**Kick-off: furrow weeding robot**

The growers' cooperative needs a small, radio-steered, four-wheeled robot that mows the weeds between its ridges of ginger and burdock. Members can no longer find people to hoe by hand. The cooperative's own workshop will build about 20 a year and repair them in season. Parts and making should stay below US$6,000 a robot.

All four wheels run in one furrow. Its floor is 380 mm wide, and it opens to 450 mm at 150 mm up. The ridges carry mulch film that must not be torn. Leaves close over the furrow, so nothing may stand higher than 450 mm. At the row's end the robot must turn round on a path 900 mm wide.

The ground is firm, with clods of 50 mm under any wheel, and all four wheels must keep driving. Slopes reach 10°, and the robot must stay put there when switched off. It should travel at 0.7 m/s or more.

It should cut a strip at least 140 mm wide down the middle of the furrow. Stubble height must be settable from 25 to 50 mm by hand, without tools.

Plan for one hour of work on a charge at a mean draw of 200 W. Our chargers suit 25.6 V packs. Packs are swapped in the field without tools.

Two people lift the robot in and out, so it may weigh 25 kg at most. The lifting point at either end must bear 200 N, for when one person tips it up alone.

The blades must stand still within 1 s when the stop button is struck, the robot is lifted or the radio signal is lost. The stop button must bear a blow of 250 N.

Everything electrical needs IP54, and the wheels work in wet soil. The workshop must be able to change a wheel's drive without opening the electronics.

**Design reasoning**

**Four wheels in one furrow**

I start with the width. Steered wheels would let the robot turn gently, but a 240 x 60 tyre on a 282 mm track, turned by 30°, reaches 141 + 120 sin 30° + 30 cos 30° = 227 mm from the middle. That makes 454 mm, more than the furrow gives even at 150 mm up. So the wheels stay straight and the robot turns by skidding. With a 370 mm wheelbase its corners sweep a circle of 700 mm, which suits the headland path.

Skidding decides the drive. I take the robot at 200 N and friction on firm soil at 0.6. The tyres resist with at most 0.6 x 200 x 0.185 = 22 N m. Over the track that is 79 N a side, or 4.7 N m a wheel, if all wheels press alike. They won't: a turn throws weight onto one diagonal, and I estimate 6.6 N m at the worst wheel.

All four wheels must therefore stay on the ground. On a 50 mm clod a rigid frame would lift one off the ground. Springs would keep it down, but the cutting height would then change as they settle. I choose two rockers, one a side, each carrying two wheels and joined by a balance bar that makes one rise as the other falls. The deck takes the mean of their pitch. With clods under two diagonal wheels each rocker swings asin(50/370) = 7.8°, and I allow 10° before the beam meets rubber buffers.

The worst load on a rocker is the whole robot on one wheel: 200 x 0.185 = 37 N m, taken as 40. A 60 mm lever turns this into 667 N in each rod. The balance bar is two plates with the rods' ball ends between them, so its two bushes share the load: 667 / (8 x 5) = 17 MPa. The bar's clevis has a long tail under the deck, which spreads the rods' moment.

Each rocker is a bent 6061 side link on a 70 x 40 x 3 tube, turning on a 12 mm alloy steel pin in polymer bushes. The tyre's side force twists the link's flat legs. Stiffness goes with the cube of thickness, so 4 mm plate would be 3.4 times as limp as the 6 mm I use. I estimate that a tyre still tucks under by about 4 mm, which a test must confirm. EPDM strips are the widest points, and keep the links' middles off the mulch film.

**A motor that lives in mud**

One motor a side with chains would save two motors and two gears. But chains gather stems, and would need covers down both legs of each rocker. I put a drive in each hub and accept the cost.

A 24 V, 80 W frameless motor gives 0.23 N m at 3,300 rpm. A strain wave gear 14 mm long fits inside the hub. With its cup held and its outer ring turning, it reduces by 51. At 60% efficiency that gives 0.23 x 51 x 0.6 = 7 N m, and 11 N m at peak. The gear set is rated for 17. The wheel turns at 65 rpm, which is 0.81 m/s.

The 303 axle is held at its outer end by a flat in a bolted flange. At 11 N m the flat's edge bears 163 MPa on 6061: 11,000 / (½ x 4.5 x 10 x 3). With 200 N on one wheel and 120 N sideways at the tread, the slotted end sees at most 20 N m / 169 mm³ = 118 MPa in bending. Two 6002 bearings carry the wheel. A double-lip seal runs on a hardened, ground sleeve, and silicone fills the axle's bore round the motor lead. The shell comes off outward over the lead and its plug, so seal and sleeve can be renewed.

**Cutting among stones**

A rigid blade would pass every stone's blow to the spindle. I hang two hardened blades on a disc, so that they fold back. Their pivots are 80 mm apart and their corners swing on 38.6 mm, so they pass each other by 2.7 mm. The cutting circle is 155 mm. A 200 W motor turns them at 4,500 rpm, with 0.4 N m rated and 0.9 N m peak, and the tips run at 36 m/s. At 0.81 m/s the robot advances 5.4 mm between one blade and the next. The spindle runs in two 6001 bearings, on top of a welded steel guard that surrounds the blades.

The cutter unit hangs from two cross members. Two index plungers hold it at one of six heights, from 20 to 60 mm in steps of 8. With the pins out, four bowed washers of 27 N press nylon on the plates: 4 x 27 x 2 faces x 0.3 = 65 N of friction, against a tool of about 30 N. It stays up down to a friction of 0.14; wet, muddy plates must be shown to keep that before fingers go under it.

**Under the leaves**

A battery on top of the electronics box would raise the stop button from 406 to 478 mm, over the limit. So the 72 mm high pack lies beside the box. It slides out forward past the handle, under a latch that lifts by thumb. It is a 25.6 V, 10 Ah pack.

The box stands on an aluminium tray that is its floor and the drivers' heat sink. The stop button breaks two circuits. One disables the wheel drivers, which then brake. The other drops the contactor and a relay that shorts the cutter motor through resistors. A lift sensor in the guard sits in the same blade chain, and the controller opens it when the radio falls silent.

Each wheel's harness loops over the rocker pivot into the beam and ends in a keyed socket behind the link. The cutter's lead hangs in a slack bow, to allow for the height setting.

**Made twenty at a time**

The cost aim rules out moulds. One for the rim halves, at perhaps $8,000, would add $400 to each robot of the first year. Rims, wheel centres, box, lid and cowl are sintered nylon. Deck, hood, tray, hangers and guard are laser-cut sheet. Hub pieces are turned from bar. Motors, gears, bearings, drivers, switches and tyres are bought.

Each hub is built on its axle in the open, then closed by shell and cap. The wheels go onto the rockers and the rockers into the deck's brackets. The cutter unit is lifted in and bolted through the buffers. Tray, electronics, lid and hood follow, and the battery comes last. To change a drive, the workshop undoes four axle screws, the lead guard's screw and one plug.

**Held against the brief**

- Furrow: met, 342 mm over the tyres on a 380 mm floor and 398 mm at the widest, above 150 mm, where it gives 450.
- Mulch film: to be tested. Centred in the furrow, the robot clears it by over 20 mm a side.
- Height and room to turn: met, 406 mm of 450 and a 700 mm circle on a 900 mm path.
- Clods under the wheels: met, 7.8° of 10°. In mid-furrow the guard stands 38 mm above the soil at the 44 mm setting and only 14 mm at the lowest, so a tall clod meets its nose. That stays open: the growers must say whether such clods lie there, and if so the nose needs a ramp.
- Drive in a skid turn: to be tested. An estimated 6.6 N m against 7 rated is a thin margin, and 21 kg would make it 6.8. If the motors overheat, stronger ones must go in.
- Speed: met, 0.81 m/s against 0.7.
- Standing on 10°: to be tested. It needs 200 sin 10° x 0.12 / 4 = 1.0 N m a wheel. The gear's drag is about 2 by estimate, and there is no friction brake; if the robot creeps, it needs one.
- Cut: to be tested. The blades sweep 155 mm, against 140, at 20 to 60 mm high, set by hand at the plungers, but the guard hangs 6 mm below them all round, so weeds must spring up again behind its nose. Otherwise the skirt's front must be slotted. Weeds under the tyres are only pressed down, and 34 mm inside each tyre and 19 mm outside it stay uncut.
- One hour: met at the mean draw, 256 Wh / 200 W = 1.3 h. With all motors at their rating (630 W) it is 24 minutes.
- Charger voltage and battery swap without tools: met, 25.6 V and a thumb latch.
- Mass: met, about 18 kg of 25 by estimate. My sum of pieces comes nearer 21, so it goes on the scales.
- 200 N on one handle: with the hand hard against one leg, that leg takes 124 N x 32 mm = 4.0 N m, and the bar's bending adds about 2.1 N m across it. Together the M8 thread's root sees 4.5 N m / 26.6 mm³ = 169 MPa, against 205, and the bar's middle at most 7.8 N m / 50.3 mm³ = 155 MPa. The deck is to be tested: it bows up by about 3 mm, and the box's vent stands only 0.2 mm above it. A closed deck would strike the vent and could let water into the box, so it has a 20 mm hole round the 16 mm vent. Handles 52 mm between their legs would take three fingers, too few for a safe hold on half the robot, which could slip. Both are therefore 148 mm between the legs, for a whole gloved hand of about 110 mm. Of the front one's legs, one stands 8 mm clear of the battery's path and the other 18 mm outside the selectors' swing; its bar passes 36 mm in front of their knobs, so both stay free to turn. Its middle lies 42 mm left of the robot's, so the robot hangs straightest with the hand at the bar's right end.
- 250 N on the stop button: to be tested. The lid sees about 27 MPa, but the load goes on through the box into the 2 mm tray.
- Blades still within 1 s: to be tested; I estimate 0.8 s from the relay's fall. The delay in noticing a lift or a lost signal comes on top, and must be kept under 0.2 s.
- IP54, and the hubs in wet soil: to be tested.
- Changing a drive with the box shut: met, its plug is outside, behind the link.
- Cost: not costed. Printed nylon, flat sheet and the lack of moulds serve it; four hub drives work against it. Parts and making must be priced against the $6,000 before release.

design.py (build123d, millimetres) builds the pieces and their assembly, and ends with product, the parts list, where each made piece names the folder of its shop programs. Its other words: bodies: what moves as one, the first standing still; joins: how the copies of a body hold; joints: a tree, each at 0 in the pose drawn; stops: copies that meet at the end of a range; loops: pins that close a linkage; couples: gears, screws, belts and cables; rolls: how it runs on the floor; cables: drawn only; order: each copy with the way it comes from, and how far; show: about six seconds of the product at work; along: threaded on before the wire is fixed; limbs: a latch, tab or flap that bends as part of its piece; yearly: how many are made in a year; spec: the ratings, loads, sizes and flows of such a product; drives: what moves each axis; tools: tool points with their payload. Part 1 of 4:

FILE: design.py
"""Four-wheeled furrow weeding robot: two rockers with hub drives, a balance bar, and a rotary cutter between the wheels."""

import math

from build123d import *


# ---------------------------------------------------------------- layout: +x is forward, +y is left
WHEELBASE, TRACK = 370, 282
TYRE_D, TYRE_W = 240, 60
AXLE_Z = TYRE_D / 2
PIVOT_Z = 195
ROCK = 10  # swing of each rocker
CLEAR = {3: 3.4, 4: 4.5, 5: 5.5, 6: 6.6, 8: 9}  # ISO 273 clearance holes
PITCH = {3: 0.5, 4: 0.7, 5: 0.8, 6: 1, 8: 1.25}
CSK_D = {3: 6.8, 4: 9, 5: 11.3}  # countersinks for ISO 10642 heads
CLINCH_HOLE = {3: 4.2, 5: 6.4}  # for self-clinching nuts
LEAD = 0.5  # lead-in chamfer
EDGE_BREAK = 0.3  # brushed onto the blanks that are too large to tumble
B6002, B6802, B6001 = (15, 32, 9), (15, 24, 5), (12, 28, 8)  # ISO 15 bearings: bore, outside, width
SLIP, PRESS = 0.02, 0.01  # play on a g6 shaft; interference in an M7 seat or on a k5 shaft

# ---------------------------------------------------------------- deck
DECK_L, DECK_W, DECK_Z, DECK_T, DECK_R = 316, 290, 280, 3, 4
FLANGE_TIP, FLANGE_DEEP, FLANGE_FLAT = 10, 59, 80
NOTCH_L, NOTCH_W = 12, 10  # the corners keep 5 mm off the tyres at full swing
GROMMET_Z, GROMMET_HOLE = 237, 18
BRACKET_T, BRACKET_W, BRACKET_TOP, BRACKET_WAIST, BRACKET_R = 5, 120, 272, 226, 27
BRACKET_Y = DECK_W / 2 - DECK_T - BRACKET_T
BRACKET_BOLT_X, BRACKET_BOLT_Z = 34, 259
CROSS_X, CROSS_W, CROSS_H, CROSS_THREAD, CROSS_PLAY, CROSS_LEAD = 48, 16, 12, 16, 0.2, 1
POST_D, POST_L = 7.1, 10  # M5 self-clinching standoffs under the tray
BUFFER_D, BUFFER_L, BUFFER_SLEEVE_D = 15, 16, 12  # the frame screws clamp through the sleeves
HANDLE_X, HANDLE_SPAN, HANDLE_H, HANDLE_D, HANDLE_R = 128, 156, 34, 8, 12  # the battery slides out beside the front handle
HANDLE_Y = (8, 42)  # middles of the rear and the front handle: the rear one's legs miss the battery's grommet, the front one's stand outside both selectors
HANDLE_CRANK, HANDLE_UNDER, HANDLE_THREAD = 32, 13.5, 23  # the bar stands this far outward of the legs, to leave room for fingers behind it

# ---------------------------------------------------------------- rockers
LINK_Y, LINK_T, LINK_R = 190, 6, 15  # inner face; thickness and bend radius
LINK_TOP, LINK_BOTTOM, LINK_BELLY = 26, -34, 86  # from the pivot
LEG_ANGLE, LEG_W, NECK_W, PAD_D = 42, 50, 36, 84
PAD_SLOT_PCD, PAD_SLOT_W, PAD_SLOT_ARC = 63, 9, 240  # a lightening slot under each hub disc
JOG, JOG_ANGLE, JOG_START = 13, 30, 42
JOG_SLOPE = (JOG - (2 * LINK_R + LINK_T) * (1 - math.cos(math.radians(JOG_ANGLE)))) / math.sin(math.radians(JOG_ANGLE))
BEAM_L, BEAM_H, BEAM_W, BEAM_T = 120, 70, 40, 3
BEAM_DROP = BEAM_H / 2 - LINK_TOP  # its middle, below the pivot
BEAM_BOLTS = [(x, y) for x in (-39, 39) for y in (-26, 14)]
BEAM_GROMMET_Y, DRIVER_HOLE, SOCKET_HOLE = -18, 10, 14
CLIP_X, CLIP_W, CLIP_H, CLIP_WALL, CLIP_BARB, CLIP_OFFSET, PILOT_D = 72, 8, 6, 1.6, 0.4, 6, 2.3
LEAD_D, INLINE_D, INLINE_WAIST, INLINE_DROP, INLINE_OFF, INLINE_SOCKET, INLINE_PLUG = 4, 11, 10, 14, 9, 20, 26  # a wheel's lead and its plug behind the link
STRIP_W, STRIP_T = 26, 3
BUFFER_Z = round(PIVOT_Z + (LINK_TOP + BUFFER_D / 2 + CROSS_X * math.sin(math.radians(ROCK))) / math.cos(math.radians(ROCK)), 1)
PIN_D, PIN_FLANGE_D, PIN_FLANGE_T, PIN_PCD, PIN_SQUARE, PIN_PILOT = 12, 42, 6, 32, 9, 3
BOSS_D, BOSS_L, BOSS_FLANGE_D, BOSS_FLANGE_T, BOSS_PCD, BUSH_D = 24, 30, 50, 8, 38, 14
END_PLAY, BAR_PLAY = 0.2, 0.5
PIN_Y = LINK_Y - BEAM_W  # the flange's face on the beam
BOSS_Y = PIN_Y - PIN_FLANGE_T - 1 - END_PLAY / 2  # the boss's outer end
PIN_SHOULDER = PIN_FLANGE_T + BOSS_L + 2 + END_PLAY
LEVER_L, LEVER_T, LEVER_HUB_D, LEVER_EYE_D = 60, 6, 28, 18
BALL_D, BALL_W, ROD_END_L, ROD_END_THREAD = 12.7, 9, 30, 10  # ISO 12240-4 series K, M6
ROD_Y, ROD_Z = PIN_Y - PIN_SHOULDER - LEVER_T - BALL_W / 2, PIVOT_Z + LEVER_L
BAR_X, BAR_T, BAR_MID_W, BAR_END_W, BAR_BUSH_D = -138, 5, 24, 14, 10  # two plates, with the rods' balls between them
BAR_Z = (ROD_Z - BALL_W / 2 - BAR_T, ROD_Z + BALL_W / 2)
CLEVIS_W, CLEVIS_H, CLEVIS_FRONT, CLEVIS_THROAT, CLEVIS_BACK, CLEVIS_CORNER = 20, 44, 14, 16, 28, 4
CLEVIS_TAIL, CLEVIS_TAIL_H, CLEVIS_BOLT_X = 146, 12, (22, 40, 138)
SHOULDER_D, SHOULDER_L = 8, 35  # ISO 7379 shoulder screw

# ---------------------------------------------------------------- wheels: z runs outward from the tyre's middle
TREAD_DEPTH, TEETH, BEAD_D, BEAD_W = 3.5, 30, 146, 57
RIM_D, RIM_ROOT_D, RIM_BORE_D, RIM_CROWN, RIM_WEB, RIM_WALL, RIM_PCD = 176, 163, 120, 37, 5, 2.5, 102
CENTRE_FACE, CENTRE_WEB, RECESS_D, RECESS_BEVEL, SHIELD_T, WHEEL_PCD = 31, 3, 98, (9, 7), 1.5, 66
CENTRE_RIB = 11  # between the centre's pockets, at each insert
PAD_Z = LINK_Y - JOG - TRACK / 2  # the link's inner face at the axle
DISC_T, DISC_RECESS = 4, 1.5
DUCT_W, DUCT_H, DUCT_END, DUCT_WALL, DUCT_GROOVE = 20, 6, 80, 2, (4.4, 4.8)  # the lead's guard
AXLE_FLANGE_D, AXLE_FLANGE_T, AXLE_PILOT_D, AXLE_PILOT, AXLE_PCD, AXLE_FLAT, RELIEF_D = 52, 10, 30, 3, 43, 6, 5
AXLE_BORE, AXLE_SHOULDER_D, AXLE_SHOULDER, AXLE_RING, AXLE_GROOVE_W = 8, 19, 2, (13, 1), 1.4
AXLE_NUT_D, AXLE_NUT_H, AXLE_PITCH = 25, 5, 1  # DIN 981 KM2, M15 x 1
SHELL_D, SHELL_FLANGE_D, SHELL_FLANGE_T, SHELL_PILOT_D, SHELL_FACE, SHELL_NOSE, SHELL_END = 82, 96, 8, 54, 19, 25, -33
SHELL_ROOM_D, SHELL_RING_D, SHELL_RING_Z, WHEEL_THREAD, HUB_SEAL = 76, 56, 7, 9, (20, 28, 4)
CAP_D, CAP_T, CAP_DOME, CAP_PCD, O_RING = 118, 3, 8.5, 89, (73, 1.5)
MOTOR_Z = SHELL_FACE - B6002[2]  # the outer bearing's seat
STATOR_Z = MOTOR_Z - AXLE_SHOULDER
BELL_D, BELL_TOP, BELL_HUB_D, BELL_HUB_Z, BELL_BACK, BELL_WALL, MAGNET_D, MAGNET_L = 68, 6, 36, -1, -11, 2.5, 64, 12
SPACER_D, SPACER_L, SPRING_D, SPRING_T, SPRING_GAP = 17.5, 5.5, 20, 0.3, 1
RATIO, GEAR_D, GEAR_L, GEAR_TOP, GEAR_T, GEAR_PCD, TEETH_D = 50, 70, 14, -13, 6, 62, 51  # a flat-cup strain wave set of size 20
GENERATOR_BORE, GENERATOR_T, GENERATOR_PCD, GEAR_THREAD = 21, 4, 30, 7
CIRCLIP_Z, CIRCLIP_GROOVE = -29.5, 14.3  # DIN 471 15 x 1
HUB_PLAY = 0.3  # the inner bearing floats by this, so that the cap doesn't preload it
INNER_Z = CIRCLIP_Z - HUB_PLAY - B6002[2]  # the inner bearing's seat
AXLE_KEY, AXLE_KEY_Z, AXLE_KEY_DEPTH = (5, 10), -23, 3  # DIN 6885 A 5 x 5 x 10
WINDOW_W, WINDOW_TOP, WINDOW_BOTTOM, SLOT_Z, CHANNEL_DEPTH = 5, 11, 1, 28, 6  # the motor lead's way through the axle and its flange

# ---------------------------------------------------------------- cutter
GUARD_L, GUARD_W, GUARD_NOSE, GUARD_TOP, GUARD_BOTTOM, GUARD_T, GUARD_R, GUARD_LIP = 350, 180, 62, 103, 38, 1.5, 2, 2
CUT_Z, CUT_LOW, CUT_HIGH, CUT_STEP = 44, 20, 60, 8
UPRIGHT_Y, UPRIGHT_L, UPRIGHT_TOP, FOOT_Y, PLATE_T, PLATE_R = 72, 130, 205, 38, 3, 4
FOOT_BOLT = (50, 50)
STUDS = [(-35, 158), (35, 158), (0, 190)]  # two friction clamps and a guide
INDEX_Z, INDEX_D, INDEX_STROKE, INDEX_THREAD, TICK = 136, 4, 5, (8, 0.75), (8, 0.3)  # index plungers, and the scale's ticks
SENSOR_X, SENSOR_Z, SENSOR_D, SENSOR_L = -125, 93, 12, 55  # the lift sensor looks at the mown ground
HANGER_L, HANGER_BOTTOM, HANGER_EDGE_Y, HANGER_BOLT_Y = 124, 122, 45, 54
CROSS_Z = BUFFER_Z - CROSS_H / 2
HOUSING_D, HOUSING_NOSE_D, HOUSING_NOSE, HOUSING_FOOT_D, HOUSING_FOOT_T, HOUSING_PCD = 36, 30, 94, 56, 8, 46
HOUSING_TOP, HOUSING_HEAD_D, HOUSING_HEAD_T, MOTOR_BASE_D, MOTOR_PCD, SPINDLE_SEAL = 152, 88, 6, 80, 70, (12, 22, 5)
SPINDLE_Z, SPINDLE_COLLAR_D, SPINDLE_END_D, SPINDLE_PLAY = 125.5, 16, 10, 0.2
SPINDLE_STEPS = (12.5, 32.5, 49.5, 63.5)  # collar, seat, keyed end and thread, each way from the middle
SPINDLE_KEY, SPINDLE_KEY_Z, SPINDLE_KEY_DEPTH = (3, 12), 41, 1.8  # DIN 6885 A 3 x 3 x 12
HUB_D, HUB_CUP_D, HUB_CUP, HUB_GRIP, HUB_WELL_D, HUB_FLANGE_D, HUB_FLANGE_T, HUB_PILOT_D, HUB_PCD = 38, 32, 4, 18, 22, 56, 5, 30, 47
CARRIER_D, CARRIER_T, BLADE_PIVOT = 100, 3, 40  # the blades swing right round clear of each other
BLADE_L, BLADE_W, BLADE_ROOT_D, BLADE_T, BLADE_HOLE, BLADE_BEVEL, BLADE_PLAY = 36, 28, 22, 2, 10.3, 35, 0.3
CARRIER_Z = CUT_Z + BLADE_T + BLADE_PLAY
COWL = [(126, 100, 128, 30), (150, 100, 128, 31), (175, 96, 124, 32), (194, 84, 110, 31), (204, 62, 82, 25), (207, 40, 56, 17)]  # height, length, width, corner
COWL_WALL, COWL_ARCH_W, COWL_ARCH_Z, STATOR_BASE_T = 2.5, 46, 147, 4
CHAMBER_D, NOTCH_D = 82, 11  # the cowl's inner wall, and its notch for the lead's seal
CUTTER_LEAD_D, CUTTER_LEAD_Z = 7.5, HOUSING_TOP + 8

# ---------------------------------------------------------------- tray, box, battery and hood
TRAY_T, TRAY_R, TRAY_W, RAIL_L, RAIL_H = 2, 2, 265, 108, 20
TRAY_Z = DECK_Z - DECK_T + POST_L + TRAY_T
POST, CORNER = (45, 123.5), (90, 127)
HOOD_L, HOOD_W, HOOD_Z, HOOD_H, HOOD_T, HOOD_R = 238, 270, 386, 94, 1.5, 3
WINDOW_L, WINDOW_H = 112, 66
VENT_Z, VENT_W, VENT_R, VENTS = 329, 3, 24, [(73, 30), (89, 60), (105, 78)]  # crown and angle of each arc
BLOCK_L, BLOCK_H, BLOCK_IN, BLOCK_SCREW_X, BLOCK_RECESS = 56, 30, 121, 20, (8, 1.5)
HOOD_KEY = 3  # the hood's screws stand this much high on the left and low on the right, so that it fits one way only
BOX_L, BOX_W, BOX_Y, BOX_H, BOX_R, BOX_WALL, BOX_RIM = 212, 160, 38, 61, 8, 3, 7
GASKET_T, GASKET_GAP = 2, 1.4
BOX_POSTS = [(x * (BOX_L / 2 - 13), y * (BOX_W / 2 - 13)) for x in (-1, 1) for y in (-1, 1)]
LID_H, LID_OVER, LID_SKIRT = 21, 2.5, 5
BRIDGE_W, BRIDGE_T = 70, 6  # the lid is thicker where a hand strikes the stop button
LUG_Y, LUG_W, LUG_OUT, LUG_H = 59, 18, 12, 15
LUG_HOLE = 4.8  # ISO 273 coarse for M4: it takes up the scatter between the printed lid and box
LUGS = [(x * (BOX_L / 2 + LUG_OUT / 2 + 0.5), y * LUG_Y) for x in (-1, 1) for y in (-1, 1)]
PANEL_22, PANEL_16 = 22.3, 16.2  # IEC 60947-5-1 panel holes; M16 glands
WASHER_T, WASHER_GAP = 1, 0.8  # sealing washers, free and squeezed
START_Y, START_BOSS, STOP_HOLE, START_HOLE = 40, 8, 33, 24
SWITCH_Z, MAIN_Y, SELECTOR_Y = 321, 30, (40, 80)
BATTERY_L, BATTERY_W, BATTERY_H, BATTERY_Y = 212, 70, 72, -83
GRIP_W, GRIP_OUT, GRIP_H, GRIP_T, GRIP_Z = 55, 12, 8, 3, 66  # a finger pull on each end of the pack
CRADLE_T, CRADLE_PLAY, CRADLE_BOLT, HOOP_X, HOOP_W, HOOP_WALL = 3, 0.5, (50, 22), 68, 20, 2
LATCH_W, LATCH_T, LATCH_HOOK, LATCH_NOSE, LATCH_LIFT = 50, 2, 3, 11, 8
PLINTH_L, PLINTH_W, PLINTH_H, DOCK_W, DOCK_H, DOCK_SCREW_Y, DOCK_NOSE = 12, 34, 11, 18, 15, 12, (8, 14, 8)  # the pack's socket
BATTERY_Z, PLUG_AT = TRAY_Z + CRADLE_T, (-(BATTERY_L + PLINTH_L) / 2, BATTERY_Y)
MAIN_D, SPIGOT = 4.3, (13.5, 8.5)  # a 6 mm2 core; the cradle's spigot that takes two of them through the tray
GLANDS = [(-70, -24), (24, 31), (24, 85), (72, 92)]  # battery, right wheels, left wheels, signals
GLAND_CLEAR, VENT_AT, VENT_CLEAR, CUTTER_PORT, PORT_CLEAR = 26, (89, 24), 20, (80, -4), 30
DRIVER_X, DRIVER_Y, DRIVER_SIZE, DRIVER_HOLES = -46, (31, 85), (80, 50, 16), (35, 20)
UNITS = {"contactor": (-40, -17, 32, 28, 26), "block": (1, -17, 44, 28, 22), "relay": (45, -17, 38, 30, 30), "cutter": (60, 46, 32, 54, 16)}  # x, y, length, width, height
EAR, EAR_T = 10, 3  # the corners by which these units are held
BOARD_L, BOARD_W, BOARD_T, BOARD_CORNER, STANDOFF = 100, 64, 1.6, 2, 45
BOARD_Y, BOARD_Z = sum(DRIVER_Y) / 2 + DRIVER_HOLES[1], TRAY_Z + EAR_T + STANDOFF
BOARD_HOLES = [(x * DRIVER_HOLES[0], y * (DRIVER_Y[1] - DRIVER_Y[0]) / 2) for x in (-1, 1) for y in (-1, 1)]
BOARD_PLUGS = {"supply": (-26, -27), "contactor": (-17.5, -27), "stop": (-8, -27), "right": (5, -27), "start": (18, -27), "brake": (45, -25), "cutter": (45, -13), "left": (45, 10), "lift": (45, 22.5),
               "radio": (24, 27), "buzzer": (13.5, 27), "arm": (3, 27), "speed": (-6, 27)}  # JST PH, XH and XA sockets: the middle of their wired poles
RADIO_X, BUZZER_AT = 142, (136, 100)
LUG_TOP = TRAY_Z + BOX_H


# ================================================================ helpers
def sin(a):
    return math.sin(math.radians(a))


def cos(a):
    return math.cos(math.radians(a))


def ring_of(count, pcd, start=0):
    return [(pcd / 2 * cos(start + k * 360 / count), pcd / 2 * sin(start + k * 360 / count)) for k in range(count)]


def chamfered(points):
    """A corner (r, z, c) is broken by c."""
    out = []
    for k, p in enumerate(points):
        if len(p) == 2:
            out.append(p)
            continue
        for q in (points[k - 1], points[(k + 1) % len(points)]):
            f = p[2] / math.dist(p[:2], q[:2])
            out.append((p[0] + (q[0] - p[0]) * f, p[1] + (q[1] - p[1]) * f))
    return out


def half_section(points):
    """The sketch of a turned piece, from its corners (r, z)."""
    with BuildSketch(Plane.XZ) as sketch:
        Polygon(*chamfered(points), align=None)
    return sketch.sketch


def circles(points, d, z):
    with BuildSketch(Plane.XY.offset(z)) as sketch:
        with Locations(*points):
            Circle(d / 2)
    return sketch.sketch


def drill(points, d, z0, z1):
    extrude(circles(points, d, z0), z1 - z0, mode=Mode.SUBTRACT)


def countersink(points, size, z, way=-1):
    """A 90 degree countersink in the face at z, going the given way."""
    cone = Solid.make_cone(CSK_D[size] / 2, size / 2, (CSK_D[size] - size) / 2, Plane((0, 0, z), z_dir=(0, 0, way)))
    add([Pos(x, y) * cone for x, y in points], mode=Mode.SUBTRACT)


def block(x, y, z, length, width, height, corner=0, mode=Mode.ADD):
    """A block that stands on z."""
    with BuildSketch(Plane.XY.offset(z)) as sketch:
        with Locations((x, y)):
            RectangleRounded(length, width, corner) if corner else Rectangle(length, width)
    extrude(sketch.sketch, height, mode=mode)


def folded(plane, inside, t, r):
    """The section of a sheet of thickness t whose inner face runs through these corners, turning left, bent at radius r."""
    with BuildSketch(plane) as sketch:
        with BuildLine():
            FilletPolyline(*inside, radius=r)
            offset(amount=t, side=Side.RIGHT)
        make_face()
    return sketch.sketch


def break_edges(t, holes_from=math.inf):
    """Breaks both edges of every cut in a sheet of thickness t; round holes only from the given diameter up."""
    cuts = [face for face in faces() if 2 * face.area < t * sum(edge.length for edge in face.edges())]
    skin = {edge for face in faces() if face not in cuts for edge in face.edges()}
    chamfer([edge for face in cuts for edge in face.edges() if edge in skin and (not edge.is_closed or 2 * edge.radius > holes_from - 0.01)], EDGE_BREAK)


def keyseat(key, z, floor):
    """A key's outline, lying along z, on the plane x = floor."""
    with BuildSketch(Plane((floor, 0, z), x_dir=(0, 0, 1), z_dir=(1, 0, 0))) as sketch:
        SlotOverall(key[1], key[0])
    return sketch.sketch


# ================================================================ deck and frame
BRACKET_BOLTS = [(s * x, z - PIVOT_Z) for x, z in ((BRACKET_BOLT_X, BRACKET_BOLT_Z), (CROSS_X, BUFFER_Z)) for s in (-1, 1)]
POSTS = [(x * POST[0], y * POST[1]) for x in (-1, 1) for y in (-1, 1)]
CORNERS = [(x * CORNER[0], y * CORNER[1]) for x in (-1, 1) for y in (-1, 1)]
HANDLE_LEGS = [(x * HANDLE_X, y + s * HANDLE_SPAN / 2) for x, y in zip((-1, 1), HANDLE_Y) for s in (-1, 1)]
CLEVIS_BOLTS = [(x, 0) for x in CLEVIS_BOLT_X]
RADIO_BOLTS, BUZZER_BOLTS = [(0, -15), (0, 15)], [(-7, 0), (7, 0)]
SIGNAL_BOLTS = [(RADIO_X + x, y) for x, y in RADIO_BOLTS] + [(BUZZER_AT[0] + x, BUZZER_AT[1] + y) for x, y in BUZZER_BOLTS]


def make_deck(brushed=True):
    """Its top is z = 0."""
    y, tip = DECK_W / 2 - DECK_T, DECK_L / 2 - NOTCH_L
    with BuildPart() as deck:
        extrude(folded(Plane.YZ, [(y, -FLANGE_DEEP), (y, -DECK_T), (-y, -DECK_T), (-y, -FLANGE_DEEP)], DECK_T, DECK_R), DECK_L / 2, both=True)
        with BuildSketch(Plane.XZ):
            for s in (-1, 1):
                Polygon(*[(s * tip, -FLANGE_TIP), (s * FLANGE_FLAT / 2, -FLANGE_DEEP), (s * tip, -FLANGE_DEEP)][::s], align=None)
            with Locations(*[(x, z + PIVOT_Z - DECK_Z) for x, z in BRACKET_BOLTS]):
                Circle(CLEAR[6] / 2)
            with Locations((0, GROMMET_Z - DECK_Z)):
                Circle(GROMMET_HOLE / 2)
        extrude(amount=DECK_W, both=True, mode=Mode.SUBTRACT)
        with BuildSketch():
            with GridLocations(DECK_L, DECK_W, 2, 2):
                Rectangle(2 * NOTCH_L, 2 * NOTCH_W)
        extrude(amount=-FLANGE_DEEP, mode=Mode.SUBTRACT)
        drill(POSTS + CORNERS, POST_D, -DECK_T, 0)
        drill(HANDLE_LEGS, CLEAR[HANDLE_D], -DECK_T, 0)
        drill([(BAR_X + x, y) for x, y in CLEVIS_BOLTS], CLEAR[5], -DECK_T, 0)
        drill([(BAR_X, 0)], 15, -DECK_T, 0)  # round the shoulder screw's head
        drill(SIGNAL_BOLTS, CLEAR[3], -DECK_T, 0)
        drill(GLANDS, GLAND_CLEAR, -DECK_T, 0)
        drill([CUTTER_PORT], PORT_CLEAR, -DECK_T, 0)
        drill([VENT_AT], VENT_CLEAR, -DECK_T, 0)  # the deck bows up round the vent when a handle is pulled
        drill([PLUG_AT], GROMMET_HOLE, -DECK_T, 0)
        if brushed:
            break_edges(DECK_T, GLAND_CLEAR)
    return deck.part


def make_pivot_bracket():
    """About the pivot; z = 0 is its inner face."""
    with BuildPart() as bracket:
        with BuildSketch():
            with Locations((0, (BRACKET_TOP + BRACKET_WAIST) / 2 - PIVOT_Z)):
                Rectangle(BRACKET_W, BRACKET_TOP - BRACKET_WAIST)
            Polygon(*[(x, y) for x, y in ((-BRACKET_W / 2, BRACKET_WAIST - PIVOT_Z), (-BRACKET_R / 2, -BRACKET_R), (BRACKET_R / 2, -BRACKET_R), (BRACKET_W / 2, BRACKET_WAIST - PIVOT_Z))], align=None)
            fillet(vertices(), 8)
        extrude(amount=BRACKET_T)
        drill([(0, 0)], BOSS_D + 0.2, 0, BRACKET_T)
        drill([(0, GROMMET_Z - PIVOT_Z)], GROMMET_HOLE + 8, 0, BRACKET_T)
        drill(BRACKET_BOLTS, CLEAR[6], 0, BRACKET_T)
        drill(ring_of(4, BOSS_PCD, 45), CLEAR[4], 0, BRACKET_T)
        countersink(ring_of(4, BOSS_PCD, 45), 4, BRACKET_T)
    return bracket.part


BOSS_OUT = BOSS_Y - BRACKET_Y
BOSS_SECTION = [(BUSH_D / 2, BOSS_OUT, LEAD), (BUSH_D / 2, BOSS_OUT - BOSS_L, LEAD), (BOSS_D / 2, BOSS_OUT - BOSS_L, LEAD), (BOSS_D / 2, -BOSS_FLANGE_T),
                (BOSS_FLANGE_D / 2, -BOSS_FLANGE_T, LEAD), (BOSS_FLANGE_D / 2, 0, LEAD), (BOSS_D / 2, 0), (BOSS_D / 2, BOSS_OUT, LEAD)]


def make_pivot_boss():
    """z = 0 is the flange's face on the bracket; the bore is an H7 seat for two bushes."""
    with BuildPart() as boss:
        revolve(half_section(BOSS_SECTION), Axis.Z)
        drill(ring_of(4, BOSS_PCD, 45), 4, -BOSS_FLANGE_T, 0)
    return boss.part


CROSS_END = BRACKET_Y - CROSS_PLAY


def make_cross_member():
    """Along y, about its middle. It ties the two brackets and carries the hangers; its chamfers lead it up between the brackets."""
    with BuildPart() as member:
        Box(CROSS_W, 2 * CROSS_END, CROSS_H)
        chamfer(edges().filter_by(Axis.X).group_by(Axis.Z)[-1], CROSS_LEAD)
        drill([(0, s * HANGER_BOLT_Y) for s in (-1, 1)], CLEAR[5], -CROSS_H / 2, CROSS_H / 2)
        for s in (-1, 1):
            with Locations(Plane((0, s * CROSS_END, 0), z_dir=(0, s, 0))):
                Hole(6 / 2, CROSS_THREAD)
                Hole((6 - PITCH[6]) / 2, CROSS_THREAD + 4)
    return member.part


def make_handle():
    """z = 0 is the deck's top; both legs are threaded M8, and the bow is cranked toward +x, away from the box."""
    y = HANDLE_SPAN / 2
    leg = [(0, -HANDLE_UNDER), (0, HANDLE_H), (HANDLE_CRANK, HANDLE_H)]
    with BuildPart() as handle:
        with BuildLine():
            FilletPolyline(*[(x, s * y, z) for s in (-1, 1) for x, z in leg[::-s]], radius=HANDLE_R)
        with BuildSketch(Plane((0, -y, -HANDLE_UNDER))):
            Circle(HANDLE_D / 2)
        sweep()
    return handle.part


# ================================================================ rockers and balance linkage
def leg_plane(end):
    """In the link's own frame: the pad's inner face at an axle, with x up the leg."""
    return Plane((end * WHEELBASE / 2, AXLE_Z - PIVOT_Z, -JOG), x_dir=(-end * cos(LEG_ANGLE), sin(LEG_ANGLE), 0), z_dir=(0, 0, 1))


JOG_LOW = (JOG_START + (LINK_R + LINK_T) * sin(JOG_ANGLE), (LINK_R + LINK_T) * (1 - cos(JOG_ANGLE)))  # where the slope's inner face starts
JOG_END = JOG_START + (2 * LINK_R + LINK_T) * sin(JOG_ANGLE) + JOG_SLOPE * cos(JOG_ANGLE)
SLOPE = Pos(JOG_LOW[0], 0, JOG_LOW[1]) * Rot(0, -JOG_ANGLE, 0) * Pos(JOG_SLOPE / 2, 0, 0)  # the middle of that face


def make_link_leg(end, brushed):
    """The pad at an axle, and the joggle that leads up from it."""
    leg = leg_plane(end)
    with BuildPart() as slope:
        with BuildSketch(Plane(leg.location * SLOPE)):
            Polygon((-JOG_SLOPE / 2, -NECK_W / 2), (JOG_SLOPE / 2, -LEG_W / 2), (JOG_SLOPE / 2, LEG_W / 2), (-JOG_SLOPE / 2, NECK_W / 2), align=None)
            with Locations((0, -end * CLIP_OFFSET)):
                Circle(CLEAR[3] / 2, mode=Mode.SUBTRACT)
        extrude(amount=LINK_T)
        if brushed:
            chamfer(edges().filter_by(GeomType.LINE).filter_by(Plane(leg.location * SLOPE)) - edges().filter_by(Axis(leg.origin, leg.y_dir)), EDGE_BREAK)
    with BuildPart() as part:
        with BuildSketch(leg):  # pad
            Circle(PAD_D / 2)
            Rectangle(JOG_START, NECK_W, align=(Align.MIN, Align.CENTER))
        extrude(amount=LINK_T)
        if brushed:
            chamfer(edges().filter_by(Plane.XY) - edges().filter_by(Axis(leg.origin, leg.y_dir)), EDGE_BREAK)
        with BuildSketch(leg):
            Circle((AXLE_PILOT_D + 0.2) / 2)
            with Locations(*ring_of(4, AXLE_PCD, 45)):
                Circle(CLEAR[4] / 2)
            with BuildLine(mode=Mode.PRIVATE):
                arc = CenterArc((0, 0), PAD_SLOT_PCD / 2, 180 - PAD_SLOT_ARC / 2, PAD_SLOT_ARC)
            SlotArc(arc, PAD_SLOT_W)
        extrude(amount=LINK_T, mode=Mode.SUBTRACT)
        for u, low, width, centre in ((JOG_START, 0, NECK_W, LINK_T + LINK_R), (JOG_END, JOG, LEG_W, JOG - LINK_R)):  # the two bends
            with BuildSketch(Plane(leg.from_local_coords((u, 0, low + LINK_T / 2)), x_dir=leg.y_dir, z_dir=leg.x_dir)):
                Rectangle(width, LINK_T)
                if brushed:
                    chamfer(vertices(), EDGE_BREAK)
            revolve(axis=Axis(leg.from_local_coords((u, 0, centre)), -leg.y_dir), revolution_arc=JOG_ANGLE)
        add(slope.part)
    return part.part


def make_side_link(brushed=True):
    """About the pivot, y up; z = 0 is its inner face. The legs are joggled in toward the wheels."""
    upper, lower = (leg_plane(1).from_local_coords((JOG_END, -s * LEG_W / 2, 0)) for s in (1, -1))
    shoulder = upper.X - (LINK_TOP - upper.Y) / math.tan(math.radians(LEG_ANGLE))
    half = [(LINK_BELLY, LINK_BOTTOM), (lower.X, lower.Y), (upper.X, upper.Y), (shoulder, LINK_TOP)]
    legs = [make_link_leg(end, brushed) for end in (-1, 1)]
    with BuildPart() as link:
        with BuildSketch():
            Polygon(*half, *[(-x, y) for x, y in half[::-1]], align=None)
            fillet([v for v in vertices() if abs(v.Y - LINK_TOP) < 0.01 or abs(v.Y - LINK_BOTTOM) < 0.01], 8)
        extrude(amount=LINK_T)
        if brushed:
            chamfer([edge for edge in edges().filter_by(Plane.XY) if abs(edge.length - LEG_W) > 0.01], EDGE_BREAK)  # all but the legs' roots
        add(legs)
        drill([(0, 0)], PIN_D + 0.2, 0, LINK_T)  # the pivot pin locates it
        drill(BEAM_BOLTS, CLEAR[5], 0, LINK_T)
        drill([(s * CLIP_X, -CLIP_OFFSET) for s in (-1, 1)], CLEAR[3], 0, LINK_T)
    return link.part


def make_rocker_beam():
    """In the link's frame: a length of 70 x 40 x 3 tube behind it."""
    with BuildPart() as beam:
        with BuildSketch(Plane.YZ):
            with Locations((-BEAM_DROP, -BEAM_W / 2)):
                Rectangle(BEAM_H, BEAM_W)
                Rectangle(BEAM_H - 2 * BEAM_T, BEAM_W - 2 * BEAM_T, mode=Mode.SUBTRACT)
        extrude(amount=BEAM_L / 2, both=True)
        drill([(0, 0)], PIN_D, -BEAM_W, 0)
        drill(ring_of(4, PIN_PCD, 45), CLEAR[5], -BEAM_W, -BEAM_W + BEAM_T)
        drill(ring_of(4, PIN_PCD, 45), DRIVER_HOLE, -BEAM_T, 0)
        drill(BEAM_BOLTS, CLEAR[5], -BEAM_T, 0)
        drill(BEAM_BOLTS, SOCKET_HOLE, -BEAM_W, -BEAM_W + BEAM_T)  # a socket reaches the link's nuts
        with Locations(Plane((0, LINK_TOP, BEAM_GROMMET_Y), z_dir=(0, 1, 0))):
            Hole(GROMMET_HOLE / 2, BEAM_T)
    return beam.part


PIN_R = (PIN_D - 0.04) / 2
PIN_THREAD = PIN_SHOULDER + LEVER_T - 0.5
PIN_END = PIN_THREAD + 14
PIN_SECTION = [(0, BEAM_W + PIN_PILOT), (0, -PIN_END), (4, -PIN_END, 0.8), (4, -PIN_THREAD - 2.5), (3.1, -PIN_THREAD - 2.5), (3.1, -PIN_THREAD), (PIN_R, -PIN_THREAD, LEAD), (PIN_R, -PIN_FLANGE_T),
               (PIN_FLANGE_D / 2, -PIN_FLANGE_T, LEAD), (PIN_FLANGE_D / 2, 0, LEAD), (PIN_R, 0), (PIN_R, BEAM_W + PIN_PILOT, LEAD)]


def make_pivot_pin():
    """z = 0 is the flange's face on the beam; a square and an M8 thread take the lever."""
    with BuildPart() as pin:
        revolve(half_section(PIN_SECTION), Axis.Z)
        drill(ring_of(4, PIN_PCD, 45), 5, -PIN_FLANGE_T, 0)
        with BuildSketch(Plane.XY.offset(-PIN_SHOULDER)):
            Circle(PIN_D)
            Rectangle(PIN_SQUARE - 0.06, PIN_SQUARE - 0.06, mode=Mode.SUBTRACT)
        extrude(amount=PIN_SHOULDER - PIN_THREAD, mode=Mode.SUBTRACT)
    return pin.part


def taper(a, b, length):
    """Two circles of diameters a and b, length apart along y, and the tangents that join them."""
    lean = math.degrees(math.asin((a - b) / 2 / length))
    with BuildSketch() as sketch:
        Circle(a / 2)
        with Locations((0, length)):
            Circle(b / 2)
        right = [(a / 2 * cos(lean), a / 2 * sin(lean)), (b / 2 * cos(lean), length + b / 2 * sin(lean))]
        Polygon(*right, *[(-x, y) for x, y in right[::-1]], align=None)
    return sketch.sketch


def make_lever():
    with BuildPart() as lever:
        extrude(taper(LEVER_HUB_D, LEVER_EYE_D, LEVER_L), LEVER_T)
        block(0, 0, 0, PIN_SQUARE, PIN_SQUARE, LEVER_T, mode=Mode.SUBTRACT)
        drill([(0, LEVER_L)], 6, 0, LEVER_T)
    return lever.part


BAR_EYE = 6.1


def make_balance_bar():
    """One of its two plates. The rods pull midway between them, so both bushes bear alike: 17 MPa at the rockers' full load."""
    with BuildPart() as bar:
        extrude(taper(BAR_MID_W, BAR_END_W, ROD_Y), BAR_T)
        mirror(about=Plane.XZ)
        drill([(0, 0)], BAR_BUSH_D, 0, BAR_T)
        drill([(0, -ROD_Y), (0, ROD_Y)], BAR_EYE, 0, BAR_T)
    return bar.part


CLEVIS_GAP = BALL_W + 2 * (BAR_T + 1) + BAR_PLAY
CLEVIS_GAP_Z = ROD_Z - DECK_Z + DECK_T
CLEVIS_THREAD = 12


def clevis_profile():
    """Its outline from the side: the fork, a gusset and the tail."""
    low, high = CLEVIS_GAP_Z - CLEVIS_GAP / 2, CLEVIS_GAP_Z + CLEVIS_GAP / 2
    with BuildSketch(Plane.XZ) as sketch:
        Polygon((-CLEVIS_FRONT, 0), (-CLEVIS_FRONT, high), (CLEVIS_THROAT, high), (CLEVIS_THROAT, low), (-CLEVIS_FRONT, low), (-CLEVIS_FRONT, -CLEVIS_H), (CLEVIS_BACK, -CLEVIS_H),
                (CLEVIS_BACK + CLEVIS_H - CLEVIS_TAIL_H, -CLEVIS_TAIL_H), (CLEVIS_TAIL, -CLEVIS_TAIL_H), (CLEVIS_TAIL, 0), align=None)
        fillet([v for v in vertices() if abs(v.X - CLEVIS_THROAT) < 0.01 or abs(v.Y + CLEVIS_H) < 0.01], CLEVIS_CORNER)
        fillet([v for v in vertices() if abs(v.Y + CLEVIS_TAIL_H) < 0.01 and CLEVIS_BACK < v.X < CLEVIS_TAIL - 1], 3 * CLEVIS_CORNER)
    return sketch.sketch


def make_clevis():
    """About the bar's pivot; z = 0 lies against the deck. The tail turns the rods' 31 N m into a pair of 270 N forces on the deck."""
    with BuildPart() as clevis:
        extrude(clevis_profile(), CLEVIS_W / 2, both=True)
        drill([(0, 0)], SHOULDER_D, -SHOULDER_L, 0)
        drill([(0, 0)], 6, -CLEVIS_H, -SHOULDER_L)
        drill(CLEVIS_BOLTS, 5, -CLEVIS_THREAD, 0)
        drill(CLEVIS_BOLTS, 5 - PITCH[5], -CLEVIS_THREAD - 3, 0)
    return clevis.part


def make_rub_strip():
    """It keeps the link off the ridge's mulch film."""
    with BuildPart() as strip:
        block(0, (LINK_TOP + LINK_BOTTOM) / 2, 0, STRIP_W, LINK_TOP - LINK_BOTTOM, STRIP_T, 5)
    return strip.part


def make_cable_clip():
    """The harness's socket lies along x and snaps into it from -z; z = 0 lies on the link."""
    outside = INLINE_WAIST + 0.2 + 2 * CLIP_WALL
    with BuildPart() as clip:
        with BuildSketch(Plane.YZ):
            with Locations((-INLINE_DROP - outside / 4, 0)):
                Rectangle(INLINE_DROP + outside / 4 - CLIP_OFFSET / 2, CLIP_H, align=(Align.MIN, Align.MAX))
            with Locations((-INLINE_DROP, -INLINE_OFF)):
                Circle(outside / 2)
                Circle(INLINE_WAIST / 2 + 0.1, mode=Mode.SUBTRACT)
                Rectangle(INLINE_WAIST - 2 * CLIP_BARB, outside, align=(Align.CENTER, Align.MAX), mode=Mode.SUBTRACT)
        extrude(amount=CLIP_W / 2, both=True)
        drill([(0, -CLIP_OFFSET)], PILOT_D, -CLIP_H, 0)
    return clip.part


def along_leg(depth):
    """In the hub's frame: the section of a band that lies on the link's inner face, from the axle over the joggle."""
    with BuildSketch(Plane.XZ) as sketch:
        with BuildLine():
            pad = Line((0, PAD_Z), (JOG_START, PAD_Z))
            rise = JernArc(pad @ 1, pad % 1, LINK_R + LINK_T, JOG_ANGLE)
            slope = PolarLine(rise @ 1, JOG_SLOPE, JOG_ANGLE)
            level = JernArc(slope @ 1, slope % 1, LINK_R, -JOG_ANGLE)
            Line(level @ 1, (DUCT_END, PAD_Z + JOG))
            offset(amount=depth, side=Side.RIGHT)
        make_face()
    return sketch.sketch


def make_lead_guard():
    """In the hub's frame. Its cup stands still over the wheel's screws and keeps stems off the axle; its duct covers the lead until that is clear of the rim."""
    bore, r = AXLE_FLANGE_D / 2 + 0.2, PAD_D / 2
    with BuildPart() as guard:
        revolve(half_section([(bore, PAD_Z), (bore, PAD_Z - DUCT_WALL), (r - DUCT_WALL, PAD_Z - DUCT_WALL), (r - DUCT_WALL, SHELL_NOSE), (r, SHELL_NOSE, LEAD), (r, PAD_Z)]), Axis.Z)
        extrude(along_leg(DUCT_H), DUCT_W / 2, both=True)
        extrude(along_leg(DUCT_GROOVE[1]), DUCT_GROOVE[0] / 2, both=True, mode=Mode.SUBTRACT)
        drill([(0, 0)], 2 * bore, SHELL_NOSE, PAD_Z)
        with Locations(*[Pos(0, 0, PAD_Z) * SLOPE * Pos(0, s * CLIP_OFFSET) for s in (-1, 1)]):  # one for each end of the link
            Hole(PILOT_D / 2, DUCT_H)
    return guard.part


# ================================================================ wheels
def tread(r, half, shoulder):
    """A tyre's section out to radius r: flat walls, round shoulders and a crown."""
    with BuildSketch(Plane.XZ) as sketch:
        with Locations((r / 2, 0)):
            Circle(r / 2)
        with Locations((BEAD_D / 2 - 0.3, 0)):  # the bore is stretched onto the rim
            Rectangle(r, 2 * half, align=(Align.MIN, Align.CENTER), mode=Mode.INTERSECT)
        fillet([v for v in vertices() if v.X > BEAD_D / 2 and abs(v.Y) > 1], shoulder)
    return sketch.sketch


def make_tyre():
    """Flat-free foam tyre with staggered lugs; the rim halves squeeze its walls."""
    with BuildPart() as groove:
        revolve(half_section([(RIM_D / 2 + 12, 3), (TYRE_D, 3), (TYRE_D, TYRE_W), (RIM_D / 2 + 12, TYRE_W)]), Axis.Z, 110 / TEETH)
        revolve(tread(TYRE_D / 2 - TREAD_DEPTH, TYRE_W / 2 - 2.5, 18), Axis.Z, mode=Mode.SUBTRACT)
    with BuildPart() as tyre:
        revolve(tread(TYRE_D / 2, TYRE_W / 2, 20), Axis.Z)
    grooves = [Rot(0, 0, (k + 0.5) * 180 / TEETH) * Rot(180 * (k % 2), 0, 0) * Rot(0, 0, -55 / TEETH) * groove.part.solid() for k in range(2 * TEETH)]
    return tyre.part.cut(*grooves)


def make_rim_half():
    """z = 0 is the split; two of them clamp the tyre."""
    bore, bead, inner = RIM_BORE_D / 2, BEAD_D / 2, SHELL_D / 2 + 0.2
    with BuildPart() as rim:
        with BuildSketch(Plane.XZ):
            with BuildLine():
                Polyline((bore, CENTRE_FACE), (bore, RIM_WEB), (inner + LEAD, RIM_WEB), (inner, RIM_WEB - LEAD), (inner, 0), (bead - 1, 0), (bead, 1), (bead, BEAD_W / 2),
                         (RIM_D / 2, BEAD_W / 2), (RIM_D / 2, BEAD_W / 2 + 2.5))
                ThreePointArc((RIM_D / 2, BEAD_W / 2 + 2.5), (bead + 1, RIM_CROWN), (bore, CENTRE_FACE))
            make_face()
            with Locations((bore + RIM_WALL, 0)):  # cored from the split
                Rectangle(bead - bore - 2 * RIM_WALL, CENTRE_FACE - 0.5, align=Align.MIN, mode=Mode.SUBTRACT)
        revolve(axis=Axis.Z)
        with BuildSketch(Plane.XY.offset(BEAD_W / 2)):
            with PolarLocations((RIM_ROOT_D + RIM_D) / 4 + 0.5, TEETH):
                Trapezoid(11, (RIM_D - RIM_ROOT_D) / 2 + 1, 70, rotation=90)
        extrude(amount=RIM_CROWN, mode=Mode.SUBTRACT)
        drill(ring_of(6, RIM_PCD), CLEAR[4], 0, RIM_WEB)
    return rim.part


def make_wheel_centre():
    """Its recess is bevelled, so that soil falls out and the lead's guard has room."""
    web, outer, inner = SHELL_FACE + CENTRE_WEB, RIM_BORE_D / 2 - 0.25, SHELL_D / 2 + 0.2
    roof, knee = web - RIM_WALL, RECESS_D / 2 + 1
    with BuildPart() as pockets:  # the rim's web covers them
        with BuildSketch(Plane.XY.offset(RIM_WEB)):
            Circle(outer - RIM_WALL)
            Circle(inner + RIM_WALL, mode=Mode.SUBTRACT)
            with PolarLocations(RIM_PCD / 2, 6):
                Rectangle(outer - inner, CENTRE_RIB, mode=Mode.SUBTRACT)
            fillet(vertices(), RIM_WALL)
        extrude(amount=CENTRE_FACE - RIM_WEB)
        revolve(half_section([(inner, RIM_WEB), (outer, RIM_WEB), (outer, roof + outer - knee), (knee, roof), (inner, roof)]), Axis.Z, mode=Mode.INTERSECT)  # the roof rises under the bevel
    with BuildPart() as centre:
        revolve(half_section([(SHELL_PILOT_D / 2 + 0.2, SHELL_FACE, LEAD), (inner, SHELL_FACE), (inner, RIM_WEB, LEAD), (outer, RIM_WEB, LEAD), (outer, CENTRE_FACE, LEAD),
                              (RECESS_D / 2 + RECESS_BEVEL[0], CENTRE_FACE), (RECESS_D / 2, CENTRE_FACE - RECESS_BEVEL[1]), (RECESS_D / 2, web), (SHELL_PILOT_D / 2 + 0.2, web)]), Axis.Z)
        add(pockets.part, mode=Mode.SUBTRACT)
        drill(ring_of(4, WHEEL_PCD), CLEAR[5], SHELL_FACE, web)
        drill(ring_of(6, RIM_PCD), 5, RIM_WEB, RIM_WEB + 10)  # M4 inserts
    return centre.part


def make_wheel_shield():
    """It spreads the wheel screws' load over the nylon web, and faces the edge of the lead guard's cup."""
    with BuildPart() as shield:
        extrude(circles([(0, 0)], RECESS_D - 1, 0), SHIELD_T)
        drill([(0, 0)], SHELL_PILOT_D + 0.6, 0, SHIELD_T)
        drill(ring_of(4, WHEEL_PCD), CLEAR[5], 0, SHIELD_T)
    return shield.part


DISC_SECTION = [(0, DISC_T), (0, 0), (PAD_D / 2, 0), (PAD_D / 2, 1.2), (PAD_D / 2 - 2, 2.4), (PAD_D / 2 - 12, DISC_T)]


def make_hub_disc():
    with BuildPart() as disc:
        revolve(half_section(DISC_SECTION), Axis.Z)
        drill([(0, 0)], AXLE_NUT_D + 2, 0, DISC_RECESS)
        drill(ring_of(4, AXLE_PCD, 45), CLEAR[4], 0, DISC_T)
        countersink(ring_of(4, AXLE_PCD, 45), 4, DISC_T)
    return disc.part


# ================================================================ hub drives
AXLE_R = (B6002[0] - SLIP) / 2
AXLE_TOP, AXLE_NECK, AXLE_END = PAD_Z + AXLE_NUT_H, PAD_Z - AXLE_FLANGE_T, INNER_Z
AXLE_GROOVE_R, AXLE_GROOVE_Z = B6002[0] / 2 - 0.8 * AXLE_RING[1], (SHELL_FACE + AXLE_NECK) / 2

AXLE_SECTION = [(AXLE_BORE / 2, AXLE_TOP), (AXLE_BORE / 2, WINDOW_BOTTOM), (0, WINDOW_BOTTOM), (0, AXLE_END), (AXLE_R, AXLE_END, LEAD),
                (AXLE_R, CIRCLIP_Z - 0.05), (CIRCLIP_GROOVE / 2, CIRCLIP_Z - 0.05), (CIRCLIP_GROOVE / 2, CIRCLIP_Z + 1.05), (AXLE_R, CIRCLIP_Z + 1.05),
                (AXLE_R, STATOR_Z), (AXLE_SHOULDER_D / 2, STATOR_Z), (AXLE_SHOULDER_D / 2, MOTOR_Z), (AXLE_R, MOTOR_Z),
                *[(r, AXLE_GROOVE_Z + s * AXLE_GROOVE_W / 2) for r, s in ((AXLE_R, -1), (AXLE_GROOVE_R, -1), (AXLE_GROOVE_R, 1), (AXLE_R, 1))], (AXLE_R, AXLE_TOP, 0.7)]
FLAT_X, FLAT_Z, SLOT_L = AXLE_FLAT - 0.03, AXLE_NECK - 0.5, AXLE_TOP + WINDOW_W - SLOT_Z
LEAD_GAP = LEAD_D / 2 + 0.3  # from the link to the middle of the lead
LEAD_Z = PAD_Z - LEAD_GAP


def make_axle():
    """Its outer end is slotted, so that flange, sleeve and shell come off over the lead and its plug. The lead comes in by the slot and leaves by the window."""
    with BuildPart() as axle:
        revolve(half_section(AXLE_SECTION), Axis.Z)
        extrude(keyseat(AXLE_KEY, AXLE_KEY_Z, B6002[0] / 2 - AXLE_KEY_DEPTH), AXLE_KEY[0], mode=Mode.SUBTRACT)
        extrude(keyseat((WINDOW_W, WINDOW_TOP - WINDOW_BOTTOM), (WINDOW_TOP + WINDOW_BOTTOM) / 2, 2), AXLE_SHOULDER_D / 2, mode=Mode.SUBTRACT)
        extrude(keyseat((WINDOW_W, SLOT_L), SLOT_Z + SLOT_L / 2, 2), AXLE_R, mode=Mode.SUBTRACT)
        block(-FLAT_X - AXLE_R / 2, 0, FLAT_Z, AXLE_R, 2 * AXLE_R, AXLE_TOP - FLAT_Z, mode=Mode.SUBTRACT)
    return axle.part


FLANGE_SECTION = [(0, AXLE_NECK), (AXLE_FLANGE_D / 2, AXLE_NECK, LEAD), (AXLE_FLANGE_D / 2, PAD_Z, LEAD), (AXLE_PILOT_D / 2, PAD_Z), (AXLE_PILOT_D / 2, PAD_Z + AXLE_PILOT, LEAD),
                  (AXLE_NUT_D / 2 + 0.5, PAD_Z + AXLE_PILOT), (AXLE_NUT_D / 2 + 0.5, PAD_Z), (0, PAD_Z)]
FLAT_W, RELIEF_X = 2 * math.sqrt((B6002[0] / 2) ** 2 - AXLE_FLAT ** 2), RELIEF_D / 2 - AXLE_FLAT


def make_axle_flange():
    """It is bolted to the link, and takes the drive's torque by the axle's flat. The lead lies in its channel."""
    with BuildPart() as flange:
        revolve(half_section(FLANGE_SECTION), Axis.Z)
        with BuildSketch(Plane.XY.offset(AXLE_NECK)):
            Circle(B6002[0] / 2)
            with Locations((-AXLE_FLAT, 0)):
                Rectangle(B6002[0], B6002[0], align=(Align.MAX, Align.CENTER), mode=Mode.SUBTRACT)
            with Locations((RELIEF_X, 0)):  # the reliefs lie past the flat's ends, so that it bears over its whole width
                SlotCenterToCenter(FLAT_W, RELIEF_D, rotation=90)
        extrude(amount=AXLE_FLANGE_T, mode=Mode.SUBTRACT)
        block(AXLE_FLANGE_D / 2, 0, PAD_Z - CHANNEL_DEPTH, AXLE_FLANGE_D, WINDOW_W, CHANNEL_DEPTH + AXLE_PILOT, mode=Mode.SUBTRACT)
        drill(ring_of(4, AXLE_PCD, 45), 4, AXLE_NECK, PAD_Z)
    return flange.part


SEAL_SLEEVE_SECTION = [(B6002[0] / 2, AXLE_NECK), (B6002[0] / 2, SHELL_FACE, LEAD), (HUB_SEAL[0] / 2, SHELL_FACE, LEAD), (HUB_SEAL[0] / 2, AXLE_NECK)]


def make_seal_sleeve():
    """The hub seal runs on it: hardened, ground, and renewed with the seal."""
    with BuildPart() as sleeve:
        revolve(half_section(SEAL_SLEEVE_SECTION), Axis.Z)
    return sleeve.part


LEAD_WAY = [(13, WINDOW_BOTTOM + 4.5), (-1.5, WINDOW_BOTTOM + 4.5), (-1.5, LEAD_Z)]  # x and z, from the stator into the bore and out along the channel
BEND = 3.1  # a cable's bend radius, in diameters


def around_lead(d):
    """A rod of diameter d along the lead's way, out to the flange's rim."""
    with BuildPart() as way:
        with BuildLine(Plane.XZ):
            FilletPolyline(*LEAD_WAY, (AXLE_FLANGE_D / 2, LEAD_Z), radius=BEND * LEAD_D)
        with BuildSketch(Plane((LEAD_WAY[0][0], 0, LEAD_WAY[0][1]), z_dir=(1, 0, 0))):
            Circle(d / 2)
        sweep()
    return way.part


def make_potting():
    """Silicone fills the axle's bore and window round the lead: it seals the hub and keeps the lead off the edges."""
    with BuildPart() as potting:
        extrude(circles([(0, 0)], AXLE_BORE - 0.04, WINDOW_BOTTOM + 0.02), AXLE_NECK - WINDOW_BOTTOM)
        extrude(keyseat((WINDOW_W - 0.06, WINDOW_TOP - WINDOW_BOTTOM - 0.06), (WINDOW_TOP + WINDOW_BOTTOM) / 2, 2), 5)
        add(around_lead(LEAD_D), mode=Mode.SUBTRACT)
    return potting.part


def make_lead_sleeve():
    """From the potting to the guard, it keeps the lead off the edges of slot and channel. It bends with the lead when the hub is opened."""
    with BuildPart() as sleeve:
        add(around_lead(2 * LEAD_GAP))
        add(around_lead(LEAD_D), mode=Mode.SUBTRACT)
        split(bisect_by=Plane.XY.offset(AXLE_NECK + 0.04))
    return sleeve.part


SEAT_R = (B6002[1] - PRESS) / 2
SHELL_SECTION = [(HUB_SEAL[0] / 2 + 0.5, SHELL_NOSE), (HUB_SEAL[0] / 2 + 0.5, SHELL_NOSE - 1), (HUB_SEAL[1] / 2, SHELL_NOSE - 1), (HUB_SEAL[1] / 2, SHELL_FACE, 0.3), (SEAT_R, SHELL_FACE), (SEAT_R, MOTOR_Z, LEAD),
                 (SHELL_RING_D / 2, MOTOR_Z), (SHELL_RING_D / 2, SHELL_RING_Z), (SHELL_ROOM_D / 2, SHELL_RING_Z), (SHELL_ROOM_D / 2, SHELL_END, 0.8), (SHELL_FLANGE_D / 2, SHELL_END, LEAD),
                 (SHELL_FLANGE_D / 2, SHELL_END + SHELL_FLANGE_T, LEAD), (SHELL_D / 2, SHELL_END + SHELL_FLANGE_T), (SHELL_D / 2, SHELL_FACE, 1), (SHELL_PILOT_D / 2, SHELL_FACE), (SHELL_PILOT_D / 2, SHELL_NOSE, LEAD)]


def make_hub_shell():
    """Seats for the lip seal, the outer 6002 and the cap, all bored from the open end. The wheel's threads are blind, which keeps the hub tight."""
    with BuildPart() as shell:
        revolve(half_section(SHELL_SECTION), Axis.Z)
        drill(ring_of(4, WHEEL_PCD), 5, SHELL_FACE - WHEEL_THREAD, SHELL_FACE)
        drill(ring_of(4, WHEEL_PCD), 5 - PITCH[5], SHELL_FACE - WHEEL_THREAD - 1.5, SHELL_FACE)
        drill(ring_of(6, CAP_PCD), 3, SHELL_END, SHELL_END + SHELL_FLANGE_T)
    return shell.part


SPIGOT_R, SPIGOT_Z, GROOVE_R, GROOVE_Z, GROOVE_W = (SHELL_ROOM_D - 0.04) / 2, SHELL_END + 6, SHELL_ROOM_D / 2 - 0.8 * O_RING[1], SHELL_END + 3, 2.1
GEAR_SEAT = GEAR_TOP - 0.5 - GEAR_T
CAP_TOP, TROUGH_IN, TROUGH_OUT, TROUGH_Z = GEAR_SEAT + 2, 37, 54, -36.5
CAP_SECTION = [(0, INNER_Z - 1), (0, SHELL_END - CAP_DOME), (24, SHELL_END - CAP_DOME), (39, SHELL_END - CAP_T), (CAP_D / 2, SHELL_END - CAP_T, 1), (CAP_D / 2, SHELL_END, LEAD), (SPIGOT_R, SHELL_END),
               (SPIGOT_R, GROOVE_Z - GROOVE_W / 2), (GROOVE_R, GROOVE_Z - GROOVE_W / 2), (GROOVE_R, GROOVE_Z + GROOVE_W / 2), (SPIGOT_R, GROOVE_Z + GROOVE_W / 2), (SPIGOT_R, SPIGOT_Z),
               (SPIGOT_R - 1, SPIGOT_Z + 2), (SPIGOT_R - 1, CAP_TOP, LEAD), (GEAR_D / 2, CAP_TOP, LEAD), (GEAR_D / 2, GEAR_SEAT), (TROUGH_OUT / 2, GEAR_SEAT), (TROUGH_OUT / 2, CIRCLIP_Z),
               (SEAT_R, CIRCLIP_Z, LEAD), (SEAT_R, INNER_Z), (13, INNER_Z), (13, INNER_Z - 1)]


def make_hub_cap():
    """It holds the inner 6002 and the circular spline, in seats that are turned together."""
    with BuildPart() as cap:
        revolve(half_section(CAP_SECTION), Axis.Z)
        add(make_ring(TROUGH_IN, TROUGH_OUT, TROUGH_Z, CIRCLIP_Z), mode=Mode.SUBTRACT)
        drill(ring_of(6, GEAR_PCD), 3, GEAR_SEAT - GEAR_THREAD, GEAR_SEAT)
        drill(ring_of(6, GEAR_PCD), 3 - PITCH[3], GEAR_SEAT - GEAR_THREAD - 1.5, GEAR_SEAT)
        drill(ring_of(6, CAP_PCD), CLEAR[3], SHELL_END - CAP_T, SHELL_END)
        countersink(ring_of(6, CAP_PCD), 3, SHELL_END - CAP_T, 1)
    return cap.part


BELL_SEAT, BELL_FLOOR, BELL_END, MAGNET_Z = BELL_HUB_Z - 2 * B6802[2], BELL_BACK + BELL_WALL, GEAR_TOP - 2, BELL_TOP - MAGNET_L
GENERATOR_BOLTS = ring_of(4, GENERATOR_PCD, 45)
BELL_SECTION = [(SPACER_D / 2 + 0.5, BELL_SEAT - 0.7), (SPACER_D / 2 + 0.5, BELL_END), ((GENERATOR_BORE - SLIP) / 2, BELL_END, 0.3), ((GENERATOR_BORE - SLIP) / 2, GEAR_TOP),
                (BELL_HUB_D / 2, GEAR_TOP), (BELL_HUB_D / 2, BELL_BACK), (BELL_D / 2, BELL_BACK, LEAD), (BELL_D / 2, BELL_TOP, 0.3), (MAGNET_D / 2, BELL_TOP, LEAD), (MAGNET_D / 2, MAGNET_Z),
                (MAGNET_D / 2 - 1, MAGNET_Z), (MAGNET_D / 2 - 1, BELL_FLOOR), (BELL_HUB_D / 2, BELL_FLOOR), (BELL_HUB_D / 2, BELL_HUB_Z), ((B6802[1] - PRESS) / 2, BELL_HUB_Z, 0.3),
                ((B6802[1] - PRESS) / 2, BELL_SEAT), (10.75, BELL_SEAT), (10.75, BELL_SEAT - 0.7)]


def make_rotor_bell():
    """It carries the magnet ring on two 6802 bearings; the wave generator is screwed onto its spigot."""
    with BuildPart() as bell:
        revolve(half_section(BELL_SECTION), Axis.Z)
        drill(GENERATOR_BOLTS, 3, GEAR_TOP, GEAR_TOP + GEAR_THREAD)
        drill(GENERATOR_BOLTS, 3 - PITCH[3], GEAR_TOP, GEAR_TOP + GEAR_THREAD + 1.5)
    return bell.part


SPACER_SECTION = [(B6002[0] / 2 + 0.05, 0), (B6002[0] / 2 + 0.05, -SPACER_L), (SPACER_D / 2, -SPACER_L), (SPACER_D / 2, 0)]
SPRING_Z = BELL_SEAT - SPACER_L


def make_rotor_spacer():
    """A spring washer behind it takes up the tolerances of the stack, so that it needs no fitting."""
    with BuildPart() as spacer:
        revolve(half_section(SPACER_SECTION), Axis.Z)
    return spacer.part


def make_bowed_washer(bore, outside, t, gap):
    """A spring in a gap under z = 0, with its ridge up. It is drawn 0.2 into each neighbour."""
    r, bow = outside / 2 + 0.1, gap + 0.4 - t
    with BuildPart() as spring:
        with BuildSketch(Plane.XZ):
            with BuildLine():
                ThreePointArc((r, 0.2 - bow), (0, 0.2), (-r, 0.2 - bow))
                offset(amount=t, side=Side.LEFT)
            make_face()
        extrude(amount=r, both=True)
        add(make_ring(bore, outside, -2 * gap, gap), mode=Mode.INTERSECT)
    return spring.part


HALL_Z = STATOR_Z - 0.6
